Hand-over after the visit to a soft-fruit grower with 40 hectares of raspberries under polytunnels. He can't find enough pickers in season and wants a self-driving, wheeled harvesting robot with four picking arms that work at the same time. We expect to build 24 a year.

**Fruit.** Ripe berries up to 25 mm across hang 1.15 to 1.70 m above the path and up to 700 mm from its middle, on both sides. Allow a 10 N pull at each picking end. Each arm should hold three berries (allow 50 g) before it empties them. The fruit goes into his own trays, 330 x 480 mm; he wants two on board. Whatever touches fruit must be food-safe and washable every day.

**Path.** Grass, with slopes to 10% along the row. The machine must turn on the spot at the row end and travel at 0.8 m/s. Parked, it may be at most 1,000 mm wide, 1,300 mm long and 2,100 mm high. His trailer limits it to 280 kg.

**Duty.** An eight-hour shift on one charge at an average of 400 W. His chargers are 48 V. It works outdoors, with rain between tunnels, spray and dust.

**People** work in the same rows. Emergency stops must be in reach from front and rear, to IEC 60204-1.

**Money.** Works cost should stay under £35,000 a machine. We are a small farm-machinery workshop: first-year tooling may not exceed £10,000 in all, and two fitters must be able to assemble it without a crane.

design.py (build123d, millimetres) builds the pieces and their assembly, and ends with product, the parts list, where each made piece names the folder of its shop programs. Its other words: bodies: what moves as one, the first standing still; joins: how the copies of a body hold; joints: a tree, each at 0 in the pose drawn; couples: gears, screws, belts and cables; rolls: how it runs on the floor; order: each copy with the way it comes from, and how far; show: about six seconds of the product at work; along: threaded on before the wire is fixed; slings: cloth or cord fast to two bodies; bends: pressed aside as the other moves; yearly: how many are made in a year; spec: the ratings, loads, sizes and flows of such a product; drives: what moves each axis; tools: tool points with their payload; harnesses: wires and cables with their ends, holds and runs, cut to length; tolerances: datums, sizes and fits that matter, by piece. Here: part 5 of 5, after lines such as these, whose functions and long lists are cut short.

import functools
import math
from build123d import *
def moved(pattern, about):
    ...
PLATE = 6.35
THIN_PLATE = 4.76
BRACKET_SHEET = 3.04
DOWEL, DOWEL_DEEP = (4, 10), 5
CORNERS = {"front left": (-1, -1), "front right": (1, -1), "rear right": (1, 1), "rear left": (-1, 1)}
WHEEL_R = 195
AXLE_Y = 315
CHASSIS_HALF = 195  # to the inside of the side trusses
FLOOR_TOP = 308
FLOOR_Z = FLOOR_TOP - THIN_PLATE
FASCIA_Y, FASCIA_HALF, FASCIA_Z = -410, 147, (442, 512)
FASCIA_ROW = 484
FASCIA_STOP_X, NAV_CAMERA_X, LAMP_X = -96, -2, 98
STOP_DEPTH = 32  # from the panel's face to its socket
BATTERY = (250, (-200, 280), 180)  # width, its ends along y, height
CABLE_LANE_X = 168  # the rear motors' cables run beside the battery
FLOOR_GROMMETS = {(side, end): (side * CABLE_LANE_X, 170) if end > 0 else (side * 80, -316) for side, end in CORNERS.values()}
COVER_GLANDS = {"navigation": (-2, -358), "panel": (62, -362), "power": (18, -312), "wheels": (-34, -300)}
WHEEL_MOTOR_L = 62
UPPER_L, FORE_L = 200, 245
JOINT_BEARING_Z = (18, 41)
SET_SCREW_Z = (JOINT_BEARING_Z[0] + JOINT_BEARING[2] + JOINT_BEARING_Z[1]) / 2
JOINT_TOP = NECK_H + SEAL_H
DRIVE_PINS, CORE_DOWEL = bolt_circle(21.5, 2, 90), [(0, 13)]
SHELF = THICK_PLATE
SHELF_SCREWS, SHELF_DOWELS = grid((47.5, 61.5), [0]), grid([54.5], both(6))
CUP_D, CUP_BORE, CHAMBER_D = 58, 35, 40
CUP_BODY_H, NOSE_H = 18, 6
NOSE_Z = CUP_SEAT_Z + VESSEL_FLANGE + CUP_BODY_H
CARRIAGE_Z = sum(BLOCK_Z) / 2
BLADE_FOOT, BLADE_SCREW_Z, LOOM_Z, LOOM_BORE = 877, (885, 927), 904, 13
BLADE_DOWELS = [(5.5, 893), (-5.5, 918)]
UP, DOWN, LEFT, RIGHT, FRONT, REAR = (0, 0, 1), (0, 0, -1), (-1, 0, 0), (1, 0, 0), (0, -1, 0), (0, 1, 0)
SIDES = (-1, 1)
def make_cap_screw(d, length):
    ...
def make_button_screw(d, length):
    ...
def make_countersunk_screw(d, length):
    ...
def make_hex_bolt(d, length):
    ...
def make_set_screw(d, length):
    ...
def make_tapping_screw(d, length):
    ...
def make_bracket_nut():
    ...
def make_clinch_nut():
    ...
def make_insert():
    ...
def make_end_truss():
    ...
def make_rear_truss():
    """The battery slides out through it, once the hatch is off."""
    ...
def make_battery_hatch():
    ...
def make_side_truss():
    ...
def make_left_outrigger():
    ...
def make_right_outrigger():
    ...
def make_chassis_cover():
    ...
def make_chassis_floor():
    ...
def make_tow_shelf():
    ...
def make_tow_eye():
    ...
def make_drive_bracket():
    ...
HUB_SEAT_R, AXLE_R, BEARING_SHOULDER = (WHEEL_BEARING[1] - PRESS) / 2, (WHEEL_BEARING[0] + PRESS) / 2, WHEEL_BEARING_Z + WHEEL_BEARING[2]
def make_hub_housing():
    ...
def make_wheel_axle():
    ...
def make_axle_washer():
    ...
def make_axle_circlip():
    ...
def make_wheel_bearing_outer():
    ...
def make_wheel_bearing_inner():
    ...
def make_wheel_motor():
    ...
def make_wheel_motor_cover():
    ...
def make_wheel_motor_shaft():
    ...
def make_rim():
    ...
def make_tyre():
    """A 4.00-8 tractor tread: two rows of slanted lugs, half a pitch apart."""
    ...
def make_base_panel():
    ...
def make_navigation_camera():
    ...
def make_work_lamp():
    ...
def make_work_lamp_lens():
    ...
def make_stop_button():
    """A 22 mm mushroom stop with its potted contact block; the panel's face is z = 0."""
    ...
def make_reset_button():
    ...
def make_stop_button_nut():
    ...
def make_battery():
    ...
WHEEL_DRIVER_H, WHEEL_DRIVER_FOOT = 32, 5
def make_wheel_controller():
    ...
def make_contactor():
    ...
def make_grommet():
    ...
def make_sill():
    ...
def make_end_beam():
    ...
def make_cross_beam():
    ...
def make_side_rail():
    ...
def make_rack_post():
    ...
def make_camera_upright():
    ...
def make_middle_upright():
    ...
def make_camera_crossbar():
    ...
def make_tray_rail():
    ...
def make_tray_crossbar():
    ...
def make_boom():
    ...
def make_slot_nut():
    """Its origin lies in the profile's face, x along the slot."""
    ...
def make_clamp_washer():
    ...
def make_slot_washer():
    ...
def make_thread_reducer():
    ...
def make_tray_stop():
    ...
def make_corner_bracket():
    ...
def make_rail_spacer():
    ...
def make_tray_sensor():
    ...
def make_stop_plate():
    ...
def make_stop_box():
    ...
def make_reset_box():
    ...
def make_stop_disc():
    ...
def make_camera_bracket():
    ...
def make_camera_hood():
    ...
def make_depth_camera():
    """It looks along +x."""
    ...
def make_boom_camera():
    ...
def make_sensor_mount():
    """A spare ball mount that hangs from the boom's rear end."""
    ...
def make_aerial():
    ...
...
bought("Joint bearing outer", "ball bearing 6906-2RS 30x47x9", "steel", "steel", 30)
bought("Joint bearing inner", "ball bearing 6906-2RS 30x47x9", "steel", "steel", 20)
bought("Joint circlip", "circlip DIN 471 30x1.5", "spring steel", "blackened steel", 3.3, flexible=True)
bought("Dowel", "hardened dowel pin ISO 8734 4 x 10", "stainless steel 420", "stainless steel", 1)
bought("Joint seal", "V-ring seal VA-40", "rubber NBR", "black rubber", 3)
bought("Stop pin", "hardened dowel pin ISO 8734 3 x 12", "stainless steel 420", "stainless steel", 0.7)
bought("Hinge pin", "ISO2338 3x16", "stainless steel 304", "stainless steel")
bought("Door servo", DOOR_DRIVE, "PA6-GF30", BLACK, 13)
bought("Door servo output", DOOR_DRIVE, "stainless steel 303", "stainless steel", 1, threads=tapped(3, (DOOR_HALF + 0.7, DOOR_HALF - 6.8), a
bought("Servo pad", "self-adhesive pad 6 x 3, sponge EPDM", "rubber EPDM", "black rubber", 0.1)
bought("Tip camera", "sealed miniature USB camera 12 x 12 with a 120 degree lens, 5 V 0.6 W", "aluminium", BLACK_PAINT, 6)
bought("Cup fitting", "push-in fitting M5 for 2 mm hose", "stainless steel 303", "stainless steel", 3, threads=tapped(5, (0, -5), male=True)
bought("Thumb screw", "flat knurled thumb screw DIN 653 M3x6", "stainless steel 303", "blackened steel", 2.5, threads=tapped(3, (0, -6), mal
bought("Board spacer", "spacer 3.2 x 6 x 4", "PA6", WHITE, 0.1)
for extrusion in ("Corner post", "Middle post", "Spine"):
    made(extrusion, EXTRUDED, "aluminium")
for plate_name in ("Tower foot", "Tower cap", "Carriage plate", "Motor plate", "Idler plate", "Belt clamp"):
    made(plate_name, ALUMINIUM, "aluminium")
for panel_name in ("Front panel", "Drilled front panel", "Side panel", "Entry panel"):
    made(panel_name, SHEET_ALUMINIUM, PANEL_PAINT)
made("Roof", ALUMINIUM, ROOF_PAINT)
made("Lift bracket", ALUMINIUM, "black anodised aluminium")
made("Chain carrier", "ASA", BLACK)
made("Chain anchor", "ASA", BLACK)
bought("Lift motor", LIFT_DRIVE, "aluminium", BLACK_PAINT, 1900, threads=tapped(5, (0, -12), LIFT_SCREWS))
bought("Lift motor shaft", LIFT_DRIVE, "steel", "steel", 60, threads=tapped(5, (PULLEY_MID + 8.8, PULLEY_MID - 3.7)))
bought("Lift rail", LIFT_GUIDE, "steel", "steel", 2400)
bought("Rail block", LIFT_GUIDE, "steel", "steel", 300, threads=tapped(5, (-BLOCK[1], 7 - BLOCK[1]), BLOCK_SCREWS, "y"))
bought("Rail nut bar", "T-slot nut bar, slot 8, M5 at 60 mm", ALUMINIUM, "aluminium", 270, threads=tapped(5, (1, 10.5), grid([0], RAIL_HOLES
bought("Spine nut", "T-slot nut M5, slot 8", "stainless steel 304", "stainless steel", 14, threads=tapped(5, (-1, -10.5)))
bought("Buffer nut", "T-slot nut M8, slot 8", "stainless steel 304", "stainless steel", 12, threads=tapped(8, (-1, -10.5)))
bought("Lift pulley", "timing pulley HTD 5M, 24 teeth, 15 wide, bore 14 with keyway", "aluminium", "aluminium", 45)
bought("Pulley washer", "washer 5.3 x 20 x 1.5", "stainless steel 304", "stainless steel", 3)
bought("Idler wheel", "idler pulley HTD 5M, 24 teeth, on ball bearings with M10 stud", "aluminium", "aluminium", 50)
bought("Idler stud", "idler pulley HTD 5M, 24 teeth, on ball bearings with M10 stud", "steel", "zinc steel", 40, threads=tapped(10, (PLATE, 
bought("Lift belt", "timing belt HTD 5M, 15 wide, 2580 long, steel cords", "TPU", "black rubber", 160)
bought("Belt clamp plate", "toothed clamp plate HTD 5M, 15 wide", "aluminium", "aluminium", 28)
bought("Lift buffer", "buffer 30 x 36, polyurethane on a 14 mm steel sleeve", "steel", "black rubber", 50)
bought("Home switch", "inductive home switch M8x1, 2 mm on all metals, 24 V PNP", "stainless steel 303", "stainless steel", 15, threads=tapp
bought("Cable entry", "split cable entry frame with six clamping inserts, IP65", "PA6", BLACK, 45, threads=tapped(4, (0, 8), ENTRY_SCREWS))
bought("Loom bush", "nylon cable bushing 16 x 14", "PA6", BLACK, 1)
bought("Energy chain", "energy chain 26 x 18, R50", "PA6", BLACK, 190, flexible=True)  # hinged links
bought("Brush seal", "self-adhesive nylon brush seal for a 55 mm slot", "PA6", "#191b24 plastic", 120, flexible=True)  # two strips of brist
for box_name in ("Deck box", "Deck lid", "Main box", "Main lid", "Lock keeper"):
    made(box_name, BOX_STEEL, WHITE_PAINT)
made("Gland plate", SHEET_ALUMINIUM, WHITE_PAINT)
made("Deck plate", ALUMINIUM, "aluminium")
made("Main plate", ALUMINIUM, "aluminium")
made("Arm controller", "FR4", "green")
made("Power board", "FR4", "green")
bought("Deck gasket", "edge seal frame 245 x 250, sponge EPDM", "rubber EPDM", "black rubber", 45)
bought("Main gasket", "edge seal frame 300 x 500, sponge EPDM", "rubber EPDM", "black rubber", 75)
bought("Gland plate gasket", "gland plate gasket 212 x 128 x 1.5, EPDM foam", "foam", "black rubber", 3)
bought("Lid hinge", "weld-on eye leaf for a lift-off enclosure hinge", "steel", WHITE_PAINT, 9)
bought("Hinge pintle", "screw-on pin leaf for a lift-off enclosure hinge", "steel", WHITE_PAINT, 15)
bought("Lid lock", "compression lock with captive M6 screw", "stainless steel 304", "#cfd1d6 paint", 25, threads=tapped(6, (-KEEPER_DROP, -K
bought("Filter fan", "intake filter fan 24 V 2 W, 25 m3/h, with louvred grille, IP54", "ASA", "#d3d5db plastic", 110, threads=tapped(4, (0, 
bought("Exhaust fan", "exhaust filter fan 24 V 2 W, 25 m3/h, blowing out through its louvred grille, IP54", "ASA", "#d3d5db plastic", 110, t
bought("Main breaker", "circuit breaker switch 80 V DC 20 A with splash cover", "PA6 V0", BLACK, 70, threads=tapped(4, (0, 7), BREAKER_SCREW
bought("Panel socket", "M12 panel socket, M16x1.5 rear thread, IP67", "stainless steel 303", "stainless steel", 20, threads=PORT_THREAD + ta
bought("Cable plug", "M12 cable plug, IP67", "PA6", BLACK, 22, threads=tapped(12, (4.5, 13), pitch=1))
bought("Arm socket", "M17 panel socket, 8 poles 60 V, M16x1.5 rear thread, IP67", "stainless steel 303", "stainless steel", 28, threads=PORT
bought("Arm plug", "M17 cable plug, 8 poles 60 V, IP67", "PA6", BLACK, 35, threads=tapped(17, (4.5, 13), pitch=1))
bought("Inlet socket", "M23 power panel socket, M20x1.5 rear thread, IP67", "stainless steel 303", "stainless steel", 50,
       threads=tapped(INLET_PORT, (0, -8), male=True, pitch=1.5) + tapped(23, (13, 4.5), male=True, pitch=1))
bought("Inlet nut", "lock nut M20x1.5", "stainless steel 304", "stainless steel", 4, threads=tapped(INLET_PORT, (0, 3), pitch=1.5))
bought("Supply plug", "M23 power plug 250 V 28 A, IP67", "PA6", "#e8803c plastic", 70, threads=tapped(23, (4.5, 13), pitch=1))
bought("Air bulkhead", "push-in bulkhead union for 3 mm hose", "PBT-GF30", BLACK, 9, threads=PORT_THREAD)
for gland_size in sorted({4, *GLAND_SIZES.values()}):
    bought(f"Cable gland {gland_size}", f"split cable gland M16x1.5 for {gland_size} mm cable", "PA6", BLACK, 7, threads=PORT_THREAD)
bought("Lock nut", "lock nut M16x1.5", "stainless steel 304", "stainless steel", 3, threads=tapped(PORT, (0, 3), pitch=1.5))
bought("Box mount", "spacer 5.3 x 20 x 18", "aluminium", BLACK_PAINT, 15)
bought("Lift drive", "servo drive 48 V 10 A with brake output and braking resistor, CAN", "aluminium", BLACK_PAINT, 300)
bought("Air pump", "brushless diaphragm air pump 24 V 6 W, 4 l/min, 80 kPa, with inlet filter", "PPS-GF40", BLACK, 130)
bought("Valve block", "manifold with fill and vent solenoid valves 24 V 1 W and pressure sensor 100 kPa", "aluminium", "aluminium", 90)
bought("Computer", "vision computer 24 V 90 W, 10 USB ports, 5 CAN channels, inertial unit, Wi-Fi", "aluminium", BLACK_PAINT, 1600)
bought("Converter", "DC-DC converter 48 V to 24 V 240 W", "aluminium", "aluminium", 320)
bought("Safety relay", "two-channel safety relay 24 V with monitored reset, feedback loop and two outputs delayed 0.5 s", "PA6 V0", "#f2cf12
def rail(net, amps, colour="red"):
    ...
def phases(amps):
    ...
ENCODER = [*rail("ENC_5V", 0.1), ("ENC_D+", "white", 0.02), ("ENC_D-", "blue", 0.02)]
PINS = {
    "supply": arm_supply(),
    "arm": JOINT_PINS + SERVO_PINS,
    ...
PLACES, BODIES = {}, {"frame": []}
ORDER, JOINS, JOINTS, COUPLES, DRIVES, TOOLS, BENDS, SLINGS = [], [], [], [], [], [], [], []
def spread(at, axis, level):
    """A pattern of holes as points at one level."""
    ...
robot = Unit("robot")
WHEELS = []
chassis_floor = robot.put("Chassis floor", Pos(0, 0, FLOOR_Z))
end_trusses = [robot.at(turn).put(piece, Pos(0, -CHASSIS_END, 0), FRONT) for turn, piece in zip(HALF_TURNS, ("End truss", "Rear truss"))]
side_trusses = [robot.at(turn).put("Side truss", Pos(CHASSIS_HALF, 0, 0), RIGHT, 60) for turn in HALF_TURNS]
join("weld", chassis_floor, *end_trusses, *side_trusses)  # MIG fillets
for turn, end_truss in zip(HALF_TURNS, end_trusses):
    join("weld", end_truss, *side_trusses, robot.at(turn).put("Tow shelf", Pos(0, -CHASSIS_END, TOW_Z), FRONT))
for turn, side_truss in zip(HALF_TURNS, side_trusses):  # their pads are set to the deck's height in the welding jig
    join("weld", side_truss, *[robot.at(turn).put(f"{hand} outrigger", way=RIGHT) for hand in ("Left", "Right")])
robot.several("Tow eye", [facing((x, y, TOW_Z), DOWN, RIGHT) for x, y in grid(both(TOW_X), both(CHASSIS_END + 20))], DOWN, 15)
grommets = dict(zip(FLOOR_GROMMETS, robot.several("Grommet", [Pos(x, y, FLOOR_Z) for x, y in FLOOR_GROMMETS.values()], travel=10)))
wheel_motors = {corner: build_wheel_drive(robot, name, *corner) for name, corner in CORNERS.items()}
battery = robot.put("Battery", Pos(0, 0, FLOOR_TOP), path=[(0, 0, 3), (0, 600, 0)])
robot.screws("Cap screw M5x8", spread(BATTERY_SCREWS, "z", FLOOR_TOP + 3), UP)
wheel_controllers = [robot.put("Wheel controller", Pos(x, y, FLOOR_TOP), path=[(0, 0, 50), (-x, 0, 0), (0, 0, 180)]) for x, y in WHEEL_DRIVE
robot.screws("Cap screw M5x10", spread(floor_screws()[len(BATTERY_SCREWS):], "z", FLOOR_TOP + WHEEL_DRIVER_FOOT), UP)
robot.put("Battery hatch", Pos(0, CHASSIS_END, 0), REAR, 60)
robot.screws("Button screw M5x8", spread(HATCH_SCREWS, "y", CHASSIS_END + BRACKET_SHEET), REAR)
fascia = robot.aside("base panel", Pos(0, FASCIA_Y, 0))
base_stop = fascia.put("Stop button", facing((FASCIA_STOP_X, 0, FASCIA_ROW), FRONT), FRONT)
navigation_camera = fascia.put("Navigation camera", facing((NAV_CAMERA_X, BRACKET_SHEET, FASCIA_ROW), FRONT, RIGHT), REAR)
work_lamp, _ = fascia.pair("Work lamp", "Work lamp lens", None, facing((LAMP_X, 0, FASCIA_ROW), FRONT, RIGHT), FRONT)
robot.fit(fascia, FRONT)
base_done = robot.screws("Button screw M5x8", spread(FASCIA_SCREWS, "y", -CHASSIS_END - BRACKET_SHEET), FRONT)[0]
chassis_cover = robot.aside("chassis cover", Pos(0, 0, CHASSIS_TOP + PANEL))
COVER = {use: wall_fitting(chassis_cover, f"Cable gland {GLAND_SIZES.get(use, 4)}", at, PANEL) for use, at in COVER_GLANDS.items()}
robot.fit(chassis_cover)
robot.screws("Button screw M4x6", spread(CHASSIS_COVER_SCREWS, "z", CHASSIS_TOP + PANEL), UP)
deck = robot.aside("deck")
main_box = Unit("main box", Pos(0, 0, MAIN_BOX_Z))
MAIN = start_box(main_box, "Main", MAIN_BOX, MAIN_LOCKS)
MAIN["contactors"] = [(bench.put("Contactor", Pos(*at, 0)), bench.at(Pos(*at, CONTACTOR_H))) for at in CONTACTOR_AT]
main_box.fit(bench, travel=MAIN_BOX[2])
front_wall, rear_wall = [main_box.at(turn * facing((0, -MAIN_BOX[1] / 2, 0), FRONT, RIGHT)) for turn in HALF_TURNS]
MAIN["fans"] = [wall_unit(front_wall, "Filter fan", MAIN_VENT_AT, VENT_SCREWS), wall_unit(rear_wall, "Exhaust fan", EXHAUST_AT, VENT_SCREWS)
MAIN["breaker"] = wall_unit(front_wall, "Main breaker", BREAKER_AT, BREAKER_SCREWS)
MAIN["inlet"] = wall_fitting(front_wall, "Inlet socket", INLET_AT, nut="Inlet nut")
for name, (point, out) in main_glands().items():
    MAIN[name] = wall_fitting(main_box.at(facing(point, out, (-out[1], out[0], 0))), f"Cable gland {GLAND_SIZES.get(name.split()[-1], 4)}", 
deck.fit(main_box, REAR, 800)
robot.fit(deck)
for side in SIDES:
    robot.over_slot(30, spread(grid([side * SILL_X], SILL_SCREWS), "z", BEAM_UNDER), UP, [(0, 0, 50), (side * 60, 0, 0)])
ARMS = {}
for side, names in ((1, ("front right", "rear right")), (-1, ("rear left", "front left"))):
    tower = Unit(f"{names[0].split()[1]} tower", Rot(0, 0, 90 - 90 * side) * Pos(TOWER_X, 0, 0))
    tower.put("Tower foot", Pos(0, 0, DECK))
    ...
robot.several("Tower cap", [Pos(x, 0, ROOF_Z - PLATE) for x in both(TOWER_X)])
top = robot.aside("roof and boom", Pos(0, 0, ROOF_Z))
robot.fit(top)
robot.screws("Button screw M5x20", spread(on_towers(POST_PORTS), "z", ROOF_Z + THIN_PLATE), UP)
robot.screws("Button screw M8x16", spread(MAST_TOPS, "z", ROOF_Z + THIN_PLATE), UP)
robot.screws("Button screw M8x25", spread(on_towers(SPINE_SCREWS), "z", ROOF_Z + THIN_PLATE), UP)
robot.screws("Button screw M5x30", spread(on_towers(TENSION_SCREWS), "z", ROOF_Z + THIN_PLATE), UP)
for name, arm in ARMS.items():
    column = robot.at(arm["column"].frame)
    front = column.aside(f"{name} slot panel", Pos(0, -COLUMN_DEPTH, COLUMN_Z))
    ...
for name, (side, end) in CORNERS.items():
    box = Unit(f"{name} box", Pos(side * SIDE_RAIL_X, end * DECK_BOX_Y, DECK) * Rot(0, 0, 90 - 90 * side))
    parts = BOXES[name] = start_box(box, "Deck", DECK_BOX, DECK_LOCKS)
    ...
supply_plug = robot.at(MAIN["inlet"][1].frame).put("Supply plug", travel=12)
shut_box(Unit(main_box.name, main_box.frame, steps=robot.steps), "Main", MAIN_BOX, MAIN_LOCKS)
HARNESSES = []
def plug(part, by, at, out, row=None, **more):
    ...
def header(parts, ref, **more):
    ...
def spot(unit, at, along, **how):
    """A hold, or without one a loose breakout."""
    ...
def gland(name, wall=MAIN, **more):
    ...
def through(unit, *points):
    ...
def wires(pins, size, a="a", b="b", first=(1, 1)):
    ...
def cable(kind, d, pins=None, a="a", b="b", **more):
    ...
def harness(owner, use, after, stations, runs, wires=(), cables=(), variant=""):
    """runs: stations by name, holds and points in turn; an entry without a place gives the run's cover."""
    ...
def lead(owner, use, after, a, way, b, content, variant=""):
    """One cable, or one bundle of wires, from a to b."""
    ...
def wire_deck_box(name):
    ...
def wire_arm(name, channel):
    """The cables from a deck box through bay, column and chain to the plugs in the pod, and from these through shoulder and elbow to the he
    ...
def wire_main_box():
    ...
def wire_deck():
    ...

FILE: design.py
def wire_base():
    controllers = {side: (copy, robot.at(Pos(0, 0, FLOOR_TOP + WHEEL_DRIVER_H))) for side, copy in zip(SIDES, wheel_controllers)}
    on_controller = lambda side, by, x, y, **more: plug(controllers[side], by, (side * x, y, 0), UP, **more)
    outlet = lambda x, **more: plug((battery, robot), "M23 2", (x, BATTERY[1][0], FLOOR_TOP + 150), FRONT, RIGHT, keyed="the three outlets are alike", **more)
    hybrid = [(net, colour + " 1.5 mm2" * (net in "UVW"), amps) for net, colour, amps in phases(10) + ENCODER]
    for name, (side, end) in CORNERS.items():
        on_side = lambda *points: through(robot, *[(side * x, y, z) for x, y, z in points])
        motor = plug((wheel_motors[side, end], robot), "lead", (side * (CHASSIS_HALF + THIN_PLATE - WHEEL_MOTOR_L - 10), end * AXLE_Y, WHEEL_R), (-side, 0, 0))
        grommet = spot(robot, (*FLOOR_GROMMETS[side, end], FLOOR_Z + THIN_PLATE / 2), UP, by=grommets[side, end])
        if end > 0:
            lane = [spot(robot, (side * CABLE_LANE_X, y, FLOOR_TOP + 4.2), REAR, by="tape", on=chassis_floor) for y in (30, -100)]
            way, socket = [*on_side((84, 284, 198), (112, 212, 216), (156, 176, 256)), grommet, *on_side((168, 132, 350)), *lane, *on_side((164, -176, 400), (144, -220, 446))], (116, -246)
        else:
            way, socket = [*on_side((48, -312, 186), (8, -308, 222), (48, -312, 258)), grommet, *on_side((82, -286, 432))], (82, -240)
        lead(name, "wheel cable", base_done, motor, way, on_controller(side, "M17 9", *socket, keyed=f"marked {name}", fitted_in_place=True),
             cable("9x0.25 hybrid motor cable", 8, hybrid), "rear" if end > 0 else "front")
    for side, name in zip(SIDES, ("left", "right")):
        lead(name, "wheel supply", base_done, outlet(side * 50), through(robot, (side * 52, -302, 424)), on_controller(side, "lead", 54, -290), cable("2x4 cable", 9.8, rail("WHEEL_48V", 19)))
    control = cable("5x0.25 cable with twisted CAN pair", 5.4, PINS["wheels"])
    link = [on_controller(side, "M12 5", 36, -238) for side in SIDES]
    lead("base", "controller link", base_done, link[0], through(robot, (0, -238, 416)), link[1], control)
    way = [*through(main_box, (46, -202, 50)), gland("wheels"), *through(robot, (44, -298, 596), (-16, -304, 578)), gland("wheels", COVER), *through(robot, (-70, -304, 478), (-110, -290, 440))]
    lead("base", "wheel control cable", supply_plug, header(MAIN, "J11"), way, on_controller(-1, "M12 5", 114, -286), control)
    way = [*through(robot, (8, -300, 474)), gland("power", COVER), *through(robot, (34, -340, 580), (62, -356, 628))]
    lead("base", "deck supply", supply_plug, outlet(0, fitted_in_place=True), way, plug(MAIN["inlet"], "M23 2", (0, 0, PLUGS[23][1]), UP, drawn=supply_plug), cable("orange 2x4 cable", 9.8, rail("BATTERY", 17)))
    way = [*through(main_box, (36, -130, 140)), gland("navigation"), *through(robot, (54, -332, 690), (8, -358, 600)), gland("navigation", COVER)]
    lead("base", "navigation cable", supply_plug, plug(MAIN["Computer"], "USB-A", (22, -72, 60), UP, REAR), way,
         plug((navigation_camera, robot), "lead", (NAV_CAMERA_X, FASCIA_Y + BRACKET_SHEET + 24, FASCIA_ROW), REAR), cable("USB cable", 4, amps=0.4))
    sleeved = {"cover": "sleeve"}
    harness("base", "panel loom", supply_plug, {
        "board": header(MAIN, "J10", fitted_in_place=True), "fork": spot(robot, (*COVER_GLANDS["panel"], 500), DOWN),
        "stop": plug((base_stop, robot), "M8 4", (FASCIA_STOP_X, FASCIA_Y + STOP_DEPTH, FASCIA_ROW), REAR, UP, exit=list(RIGHT), fitted_in_place=True),
        "lamp": plug((work_lamp, robot), "lead", (LAMP_X, FASCIA_Y + 5, FASCIA_ROW), REAR, UP, fitted_in_place=True)},
        [["board", *through(main_box, (22, -176, 62), (66, -196, 108)), gland("base panel"), *through(robot, (76, -348, 655)), gland("panel", COVER), "fork", sleeved],
         ["fork", *through(robot, (36, -356, 478), (-20, -358, 482)), "stop", sleeved], ["fork", *through(robot, (80, -370, 486)), "lamp", sleeved]],
        wires(PINS["base panel"][:4], "AWG24", "board", "stop") + wires(PINS["base panel"][4:], "AWG24", "board", "lamp", (5, 1)))


HOSE = "blue PU hose 3x2"
for channel, name in enumerate(("front left", "rear left", "rear right", "front right"), 1):
    wire_deck_box(name)
    wire_arm(name, channel)
wire_main_box()
wire_deck()
wire_base()


def picking(lifts, shoulder, elbow, door=0):
    move = {}
    for (name, (side, end)), lift in zip(CORNERS.items(), lifts):
        hand = -side * end
        move |= {f"{name} lift": lift, f"{name} shoulder": hand * shoulder, f"{name} elbow": hand * elbow, f"{name} door": door}
    return move


def cup_air(fore):
    """From the hose's fitting into the chamber behind the membrane."""
    z = NOSE_Z - CUP_BODY_H / 2
    return {"of": "air", "bar": 0.35, "in": fore.point(FORE_L - CUP_D / 2 - 9, 0, z), "out": fore.point(FORE_L - CHAMBER_D / 2 + 0.7, 0, z), "bore": 1}


# The bearing seats are drawn at the middle of their bands; the dowel holes stand so close that any arm fits any carriage.
CLOSE_FEATURES = {piece: [{"at": [r, 0, z], "size": band, "ra": 0.8}] for piece, r, z, band in (
    ("Joint neck", NECK_SEAT_R, JOINT_BEARING_Z[0] + 3, "JS6"), ("Joint shaft", JOURNAL_R, SET_SCREW_Z, "js6"),
    ("Hub housing", HUB_SEAT_R, BEARING_SHOULDER - 10, "JS6"), ("Wheel axle", AXLE_R, BEARING_SHOULDER - 10, "js6"))}
for pinned_piece, pin_holes in {
        "Carriage plate": spread(moved(BLADE_DOWELS, (0, -CARRIAGE_Z)), "y", -PLATE / 2),
        "Lift bracket": spread(moved(BLADE_DOWELS, (0, -BLADE_FOOT)), "y", -DOWEL_DEEP / 2) + spread(on_blade(SHELF_DOWELS), "z", BLADE_H - DOWEL_DEEP / 2),
        "Shoulder shelf": spread(SHELF_DOWELS, "z", -SHELF / 2), "Joint shaft": spread(CORE_DOWEL, "z", JOINT_TOP - DOWEL_DEEP / 2),
        **dict.fromkeys(("Upper core", "Forearm core"), spread([(0, 0), *CORE_DOWEL], "z", PLATE / 2))}.items():
    CLOSE_FEATURES.setdefault(pinned_piece, []).extend({"at": list(p), "position": 0.04} for p in pin_holes)


def copies(piece, shape):
    return [place * shape for place in PLACES[piece]]


if __name__ == "__main__":
    assembly = Compound(children=[
        *copies("Insert", make_insert()),  # Insert
        *copies("Clinch nut", make_clinch_nut()),  # Clinch nut
        *copies("Bracket nut", make_bracket_nut()),  # Bracket nut
        *copies("End truss", make_end_truss()),  # End truss
        *copies("Rear truss", make_rear_truss()),  # Rear truss
        *copies("Battery hatch", make_battery_hatch()),  # Battery hatch
        *copies("Side truss", make_side_truss()),  # Side truss
        *copies("Chassis floor", make_chassis_floor()),  # Chassis floor
        *copies("Tow shelf", make_tow_shelf()),  # Tow shelf
        *copies("Left outrigger", make_left_outrigger()),  # Left outrigger
        *copies("Right outrigger", make_right_outrigger()),  # Right outrigger
        *copies("Chassis cover", make_chassis_cover()),  # Chassis cover
        *copies("Drive bracket", make_drive_bracket()),  # Drive bracket
        *copies("Hub housing", make_hub_housing()),  # Hub housing
        *copies("Wheel axle", make_wheel_axle()),  # Wheel axle
        *copies("Base panel", make_base_panel()),  # Base panel
        *copies("Wheel motor", make_wheel_motor()),  # Wheel motor
        *copies("Wheel motor cover", make_wheel_motor_cover()),  # Wheel motor cover
        *copies("Wheel motor shaft", make_wheel_motor_shaft()),  # Wheel motor shaft
        *copies("Axle washer", make_axle_washer()),  # Axle washer
        *copies("Wheel bearing outer", make_wheel_bearing_outer()),  # Wheel bearing outer
        *copies("Wheel bearing inner", make_wheel_bearing_inner()),  # Wheel bearing inner
        *copies("Axle circlip", make_axle_circlip()),  # Axle circlip
        *copies("Rim", make_rim()),  # Rim
        *copies("Tyre", make_tyre()),  # Tyre
        *copies("Tow eye", make_tow_eye()),  # Tow eye
        *copies("Battery", make_battery()),  # Battery
        *copies("Wheel controller", make_wheel_controller()),  # Wheel controller
        *copies("Contactor", make_contactor()),  # Contactor
        *copies("Navigation camera", make_navigation_camera()),  # Navigation camera
        *copies("Work lamp", make_work_lamp()),  # Work lamp
        *copies("Work lamp lens", make_work_lamp_lens()),  # Work lamp lens
        *copies("Stop button", make_stop_button()),  # Stop button
        *copies("Reset button", make_reset_button()),  # Reset button
        *copies("Stop button nut", make_stop_button_nut()),  # Stop button nut
        *copies("Grommet", make_grommet()),  # Grommet
        *copies("Sill", make_sill()),  # Sill
        *copies("End beam", make_end_beam()),  # End beam
        *copies("Cross beam", make_cross_beam()),  # Cross beam
        *copies("Side rail", make_side_rail()),  # Side rail
        *copies("Rack post", make_rack_post()),  # Rack post
        *copies("Camera upright", make_camera_upright()),  # Camera upright
        *copies("Middle upright", make_middle_upright()),  # Middle upright
        *copies("Camera crossbar", make_camera_crossbar()),  # Camera crossbar
        *copies("Tray rail", make_tray_rail()),  # Tray rail
        *copies("Tray crossbar", make_tray_crossbar()),  # Tray crossbar
        *copies("Boom", make_boom()),  # Boom
        *copies("Stop plate", make_stop_plate()),  # Stop plate
        *copies("Camera bracket", make_camera_bracket()),  # Camera bracket
        *copies("Camera hood", make_camera_hood()),  # Camera hood

        *copies("Slot nut", make_slot_nut()),  # Slot nut
        *copies("Clamp washer", make_clamp_washer()),  # Clamp washer
        *copies("Slot washer", make_slot_washer()),  # Slot washer
        *copies("Thread reducer", make_thread_reducer()),  # Thread reducer
        *copies("Tray stop", make_tray_stop()),  # Tray stop
        *copies("Corner bracket", make_corner_bracket()),  # Corner bracket
        *copies("Rail spacer", make_rail_spacer()),  # Rail spacer
        *copies("Tray sensor", make_tray_sensor()),  # Tray sensor
        *copies("Stop box", make_stop_box()),  # Stop box
        *copies("Reset box", make_reset_box()),  # Reset box
        *copies("Stop disc", make_stop_disc()),  # Stop disc
        *copies("Depth camera", make_depth_camera()),  # Depth camera
        *copies("Boom camera", make_boom_camera()),  # Boom camera
        *copies("Sensor mount", make_sensor_mount()),  # Sensor mount
        *copies("Aerial", make_aerial()),  # Aerial
        *copies("Joint neck", make_joint_neck()),  # Joint neck
        *copies("Joint shaft", make_joint_shaft()),  # Joint shaft
        *copies("Bearing spacer", make_bearing_spacer()),  # Bearing spacer
        *copies("Inner spacer", make_inner_spacer()),  # Inner spacer
        *copies("Shoulder shelf", make_shoulder_shelf()),  # Shoulder shelf
        *copies("Upper core", make_upper_core()),  # Upper core
        *copies("Forearm core", make_forearm_core()),  # Forearm core
        *copies("Upper tray", make_upper_tray()),  # Upper tray
        *copies("Upper lid", make_upper_lid()),  # Upper lid
        *copies("Forearm tray", make_forearm_tray()),  # Forearm tray
        *copies("Forearm lid", make_forearm_lid()),  # Forearm lid
        *copies("White forearm lid", make_forearm_lid()),  # White forearm lid
        *copies("Forearm bulkhead", make_forearm_bulkhead()),  # Forearm bulkhead
        *copies("Pod cup", make_pod_cup()),  # Pod cup
        *copies("Vented pod cup", make_vented_pod_cup()),  # Vented pod cup
        *copies("Pod collar", make_pod_collar()),  # Pod collar
        *copies("Pod cap", make_pod_cap()),  # Pod cap
        *copies("Head shell", make_head_shell()),  # Head shell
        *copies("Head cover", make_head_cover()),  # Head cover
        *copies("Cup nose", make_cup_nose()),  # Cup nose
        *copies("Cup body", make_cup_body()),  # Cup body
        *copies("Berry vessel", make_berry_vessel()),  # Berry vessel
        *copies("Membrane", make_membrane()),  # Membrane
        *copies("Door", make_door()),  # Door
        *copies("Head board", make_head_board()),  # Head board
        *copies("Shoulder actuator", make_shoulder_actuator()),  # Shoulder actuator
        *copies("Elbow actuator", make_elbow_actuator()),  # Elbow actuator
        *copies("Shoulder output", make_shoulder_output()),  # Shoulder output
        *copies("Elbow output", make_elbow_output()),  # Elbow output
        *copies("Joint bearing outer", make_joint_bearing_outer()),  # Joint bearing outer
        *copies("Joint bearing inner", make_joint_bearing_inner()),  # Joint bearing inner
        *copies("Joint circlip", make_joint_circlip()),  # Joint circlip
        *copies("Dowel", make_dowel()),  # Dowel
        *copies("Joint seal", make_joint_seal()),  # Joint seal
        *copies("Stop pin", make_stop_pin()),  # Stop pin
        *copies("Hinge pin", make_hinge_pin()),  # Hinge pin
        *copies("Door servo", make_door_servo()),  # Door servo
        *copies("Door servo output", make_door_servo_output()),  # Door servo output
        *copies("Servo pad", make_servo_pad()),  # Servo pad
        *copies("Tip camera", make_tip_camera()),  # Tip camera
        *copies("Cup fitting", make_cup_fitting()),  # Cup fitting
        *copies("Thumb screw", make_thumb_screw()),  # Thumb screw
        *copies("Board spacer", make_board_spacer()),  # Board spacer
        *copies("Corner post", make_corner_post()),  # Corner post
        *copies("Middle post", make_middle_post()),  # Middle post
        *copies("Spine", make_spine()),  # Spine
        *copies("Tower foot", make_tower_foot()),  # Tower foot
        *copies("Tower cap", make_tower_cap()),  # Tower cap
        *copies("Carriage plate", make_carriage_plate()),  # Carriage plate
        *copies("Motor plate", make_motor_plate()),  # Motor plate
        *copies("Idler plate", make_idler_plate()),  # Idler plate
        *copies("Belt clamp", make_belt_clamp()),  # Belt clamp
        *copies("Front panel", make_front_panel()),  # Front panel
        *copies("Drilled front panel", make_drilled_front_panel()),  # Drilled front panel
        *copies("Side panel", make_side_panel()),  # Side panel
        *copies("Entry panel", make_entry_panel()),  # Entry panel
        *copies("Roof", make_roof()),  # Roof
        *copies("Lift bracket", make_lift_bracket()),  # Lift bracket
        *copies("Chain carrier", make_chain_carrier()),  # Chain carrier
        *copies("Chain anchor", make_chain_anchor()),  # Chain anchor
        *copies("Lift motor", make_lift_motor()),  # Lift motor
        *copies("Lift motor shaft", make_lift_motor_shaft()),  # Lift motor shaft
        *copies("Lift rail", make_lift_rail()),  # Lift rail
        *copies("Rail block", make_rail_block()),  # Rail block
        *copies("Rail nut bar", make_rail_nut_bar()),  # Rail nut bar
        *copies("Spine nut", make_spine_nut()),  # Spine nut
        *copies("Buffer nut", make_buffer_nut()),  # Buffer nut
        *copies("Lift pulley", make_lift_pulley()),  # Lift pulley
        *copies("Pulley washer", make_pulley_washer()),  # Pulley washer
        *copies("Idler wheel", make_idler_wheel()),  # Idler wheel
        *copies("Idler stud", make_idler_stud()),  # Idler stud
        *copies("Lift belt", make_lift_belt()),  # Lift belt
        *copies("Belt clamp plate", make_belt_clamp_plate()),  # Belt clamp plate
        *copies("Lift buffer", make_lift_buffer()),  # Lift buffer
        *copies("Home switch", make_home_switch()),  # Home switch
        *copies("Cable entry", make_cable_entry()),  # Cable entry
        *copies("Loom bush", make_loom_bush()),  # Loom bush
        *copies("Energy chain", make_energy_chain()),  # Energy chain
        *copies("Brush seal", make_brush_seal()),  # Brush seal
        *copies("Deck box", make_deck_box()),  # Deck box
        *copies("Deck lid", make_deck_lid()),  # Deck lid
        *copies("Main box", make_main_box()),  # Main box
        *copies("Main lid", make_main_lid()),  # Main lid
        *copies("Lock keeper", make_lock_keeper()),  # Lock keeper
        *copies("Gland plate", make_gland_plate()),  # Gland plate
        *copies("Deck plate", make_deck_plate()),  # Deck plate
        *copies("Main plate", make_main_plate()),  # Main plate
        *copies("Arm controller", make_arm_controller()),  # Arm controller
        *copies("Power board", make_power_board()),  # Power board
        *copies("Deck gasket", make_deck_gasket()),  # Deck gasket
        *copies("Main gasket", make_main_gasket()),  # Main gasket
        *copies("Gland plate gasket", make_gland_plate_gasket()),  # Gland plate gasket
        *copies("Lid hinge", make_lid_hinge()),  # Lid hinge
        *copies("Hinge pintle", make_hinge_pintle()),  # Hinge pintle
        *copies("Lid lock", make_lid_lock()),  # Lid lock
        *copies("Filter fan", make_filter_fan()),  # Filter fan
        *copies("Exhaust fan", make_filter_fan()),  # Exhaust fan
        *copies("Main breaker", make_main_breaker()),  # Main breaker
        *copies("Panel socket", make_panel_socket()),  # Panel socket
        *copies("Cable plug", make_cable_plug()),  # Cable plug
        *copies("Arm socket", make_arm_socket()),  # Arm socket
        *copies("Arm plug", make_arm_plug()),  # Arm plug
        *copies("Inlet socket", make_inlet_socket()),  # Inlet socket
        *copies("Inlet nut", make_inlet_nut()),  # Inlet nut
        *copies("Supply plug", make_supply_plug()),  # Supply plug
        *copies("Air bulkhead", make_air_bulkhead()),  # Air bulkhead
        *copies("Cable gland 3", make_cable_gland(3)),  # Cable gland 3
        *copies("Cable gland 4", make_cable_gland(4)),  # Cable gland 4
        *copies("Cable gland 5", make_cable_gland(5)),  # Cable gland 5
        *copies("Cable gland 5.5", make_cable_gland(5.5)),  # Cable gland 5.5
        *copies("Cable gland 7", make_cable_gland(7)),  # Cable gland 7
        *copies("Cable gland 10", make_cable_gland(10)),  # Cable gland 10
        *copies("Lock nut", make_lock_nut()),  # Lock nut
        *copies("Box mount", make_box_mount()),  # Box mount
        *copies("Lift drive", make_lift_drive()),  # Lift drive
        *copies("Air pump", make_air_pump()),  # Air pump
        *copies("Valve block", make_valve_block()),  # Valve block
        *copies("Computer", make_computer()),  # Computer
        *copies("Converter", make_converter()),  # Converter
        *copies("Safety relay", make_safety_relay()),  # Safety relay
        *copies("Cap screw M8x35", make_cap_screw(8, 35)),  # Cap screw M8x35
        *copies("Hex bolt M8x20", make_hex_bolt(8, 20)),  # Hex bolt M8x20
        *copies("Hex bolt M10x30", make_hex_bolt(10, 30)),  # Hex bolt M10x30
        *copies("Hex bolt M10x16", make_hex_bolt(10, 16)),  # Hex bolt M10x16
        *copies("Cap screw M5x8", make_cap_screw(5, 8)),  # Cap screw M5x8
        *copies("Cap screw M5x10", make_cap_screw(5, 10)),  # Cap screw M5x10
        *copies("Button screw M5x8", make_button_screw(5, 8)),  # Button screw M5x8
        *copies("Button screw M3x8", make_button_screw(3, 8)),  # Button screw M3x8
        *copies("Button screw M3x10", make_button_screw(3, 10)),  # Button screw M3x10
        *copies("Button screw M4x6", make_button_screw(4, 6)),  # Button screw M4x6
        *copies("Button screw M5x30", make_button_screw(5, 30)),  # Button screw M5x30
        *copies("Button screw M5x35", make_button_screw(5, 35)),  # Button screw M5x35
        *copies("Button screw M5x14", make_button_screw(5, 14)),  # Button screw M5x14
        *copies("Cap screw M5x65", make_cap_screw(5, 65)),  # Cap screw M5x65
        *copies("Button screw M5x25", make_button_screw(5, 25)),  # Button screw M5x25
        *copies("Button screw M5x10", make_button_screw(5, 10)),  # Button screw M5x10
        *copies("Button screw M5x45", make_button_screw(5, 45)),  # Button screw M5x45
        *copies("Cap screw M3x10", make_cap_screw(3, 10)),  # Cap screw M3x10
        *copies("Button screw M4x8", make_button_screw(4, 8)),  # Button screw M4x8
        *copies("Button screw M5x50", make_button_screw(5, 50)),  # Button screw M5x50
        *copies("Cap screw M5x20", make_cap_screw(5, 20)),  # Cap screw M5x20
        *copies("Cap screw M5x16", make_cap_screw(5, 16)),  # Cap screw M5x16
        *copies("Button screw M8x50", make_button_screw(8, 50)),  # Button screw M8x50
        *copies("Button screw M8x45", make_button_screw(8, 45)),  # Button screw M8x45
        *copies("Button screw M5x16", make_button_screw(5, 16)),  # Button screw M5x16
        *copies("Cap screw M5x12", make_cap_screw(5, 12)),  # Cap screw M5x12
        *copies("Cap screw M4x16", make_cap_screw(4, 16)),  # Cap screw M4x16
        *copies("Tapping screw 4.2x19", make_tapping_screw(4.2, 19)),  # Tapping screw 4.2x19
        *copies("Tapping screw 2.9x9.5", make_tapping_screw(2.9, 9.5)),  # Tapping screw 2.9x9.5
        *copies("Button screw M6x16", make_button_screw(6, 16)),  # Button screw M6x16
        *copies("Set screw M4x6", make_set_screw(4, 6)),  # Set screw M4x6
        *copies("Cap screw M4x20", make_cap_screw(4, 20)),  # Cap screw M4x20
        *copies("Button screw M3x16", make_button_screw(3, 16)),  # Button screw M3x16
        *copies("Button screw M3x12", make_button_screw(3, 12)),  # Button screw M3x12
        *copies("Cap screw M4x12", make_cap_screw(4, 12)),  # Cap screw M4x12
        *copies("Cap screw M4x10", make_cap_screw(4, 10)),  # Cap screw M4x10
        *copies("Button screw M3x6", make_button_screw(3, 6)),  # Button screw M3x6
        *copies("Tapping screw 2.2x13", make_tapping_screw(2.2, 13)),  # Tapping screw 2.2x13
        *copies("Countersunk screw M2.5x30", make_countersunk_screw(2.5, 30)),  # Countersunk screw M2.5x30
        *copies("Cap screw M6x25", make_cap_screw(6, 25)),  # Cap screw M6x25
        *copies("Tapping screw 2.2x9.5", make_tapping_screw(2.2, 9.5)),  # Tapping screw 2.2x9.5
        *copies("Button screw M8x25", make_button_screw(8, 25)),  # Button screw M8x25
        *copies("Countersunk screw M5x16", make_countersunk_screw(5, 16)),  # Countersunk screw M5x16
        *copies("Cap screw M6x10", make_cap_screw(6, 10)),  # Cap screw M6x10
        *copies("Button screw M5x20", make_button_screw(5, 20)),  # Button screw M5x20
        *copies("Button screw M8x16", make_button_screw(8, 16)),  # Button screw M8x16
        *copies("Tapping screw 4.2x9.5", make_tapping_screw(4.2, 9.5)),  # Tapping screw 4.2x9.5
    ])

product = {
    "name": "Four-arm raspberry harvesting robot",
    "yearly": 24,
    "pieces": PIECES,
    "bodies": BODIES,
    "joins": JOINS,
    "joints": JOINTS,
    "couples": COUPLES,
    "drives": DRIVES,
    "tools": TOOLS,
    "bends": BENDS,
    "slings": SLINGS,
    "rolls": {"along": [0, -1, 0], "wheels": WHEELS},
    "harnesses": HARNESSES,
    "order": ORDER + robot.steps,
    "show": [
        {"move": {"roll": 300}, "seconds": 1},
        {"move": picking((514, 274, 654, 374), 25, -60), "seconds": 1.5},
        {"move": picking((514, 274, 654, 374), 70, -140), "seconds": 0.6},
        {"move": picking((584, 344, 724, 444), 70, -140), "seconds": 0.4},
        {"move": picking((494, 254, 634, 354), 70, -140), "seconds": 0.4},
        {"move": picking((0, 0, 0, 0), 0, -80), "seconds": 1.4},  # down first: the cups swing inward under the cameras; shown faster than the 30 mm/s allowed in the lowest 120 mm
        {"move": picking((0, 0, 0, 0), 0, 65), "seconds": 0.8},
        {"move": picking((0, 0, 0, 0), 0, 65, 90), "seconds": 0.4},
        {"move": picking((0, 0, 0, 0), 0, 0), "seconds": 0.7},
    ],
    "spec": {"grams": 255000, "size": [880, None, 1880], "volts": 48, "watts": 400, "run_hours": 8, "use": "outdoor", "flows": [cup_air(arm["fore"]) for arm in ARMS.values()],
             "loads": [{"on": tool["on"], "newtons": 10, "way": list(DOWN), "at": tool["at"]} for tool in TOOLS]},
    "tolerances": {piece: {"general": "ISO 2768-mK", "features": features} for piece, features in CLOSE_FEATURES.items()},
}
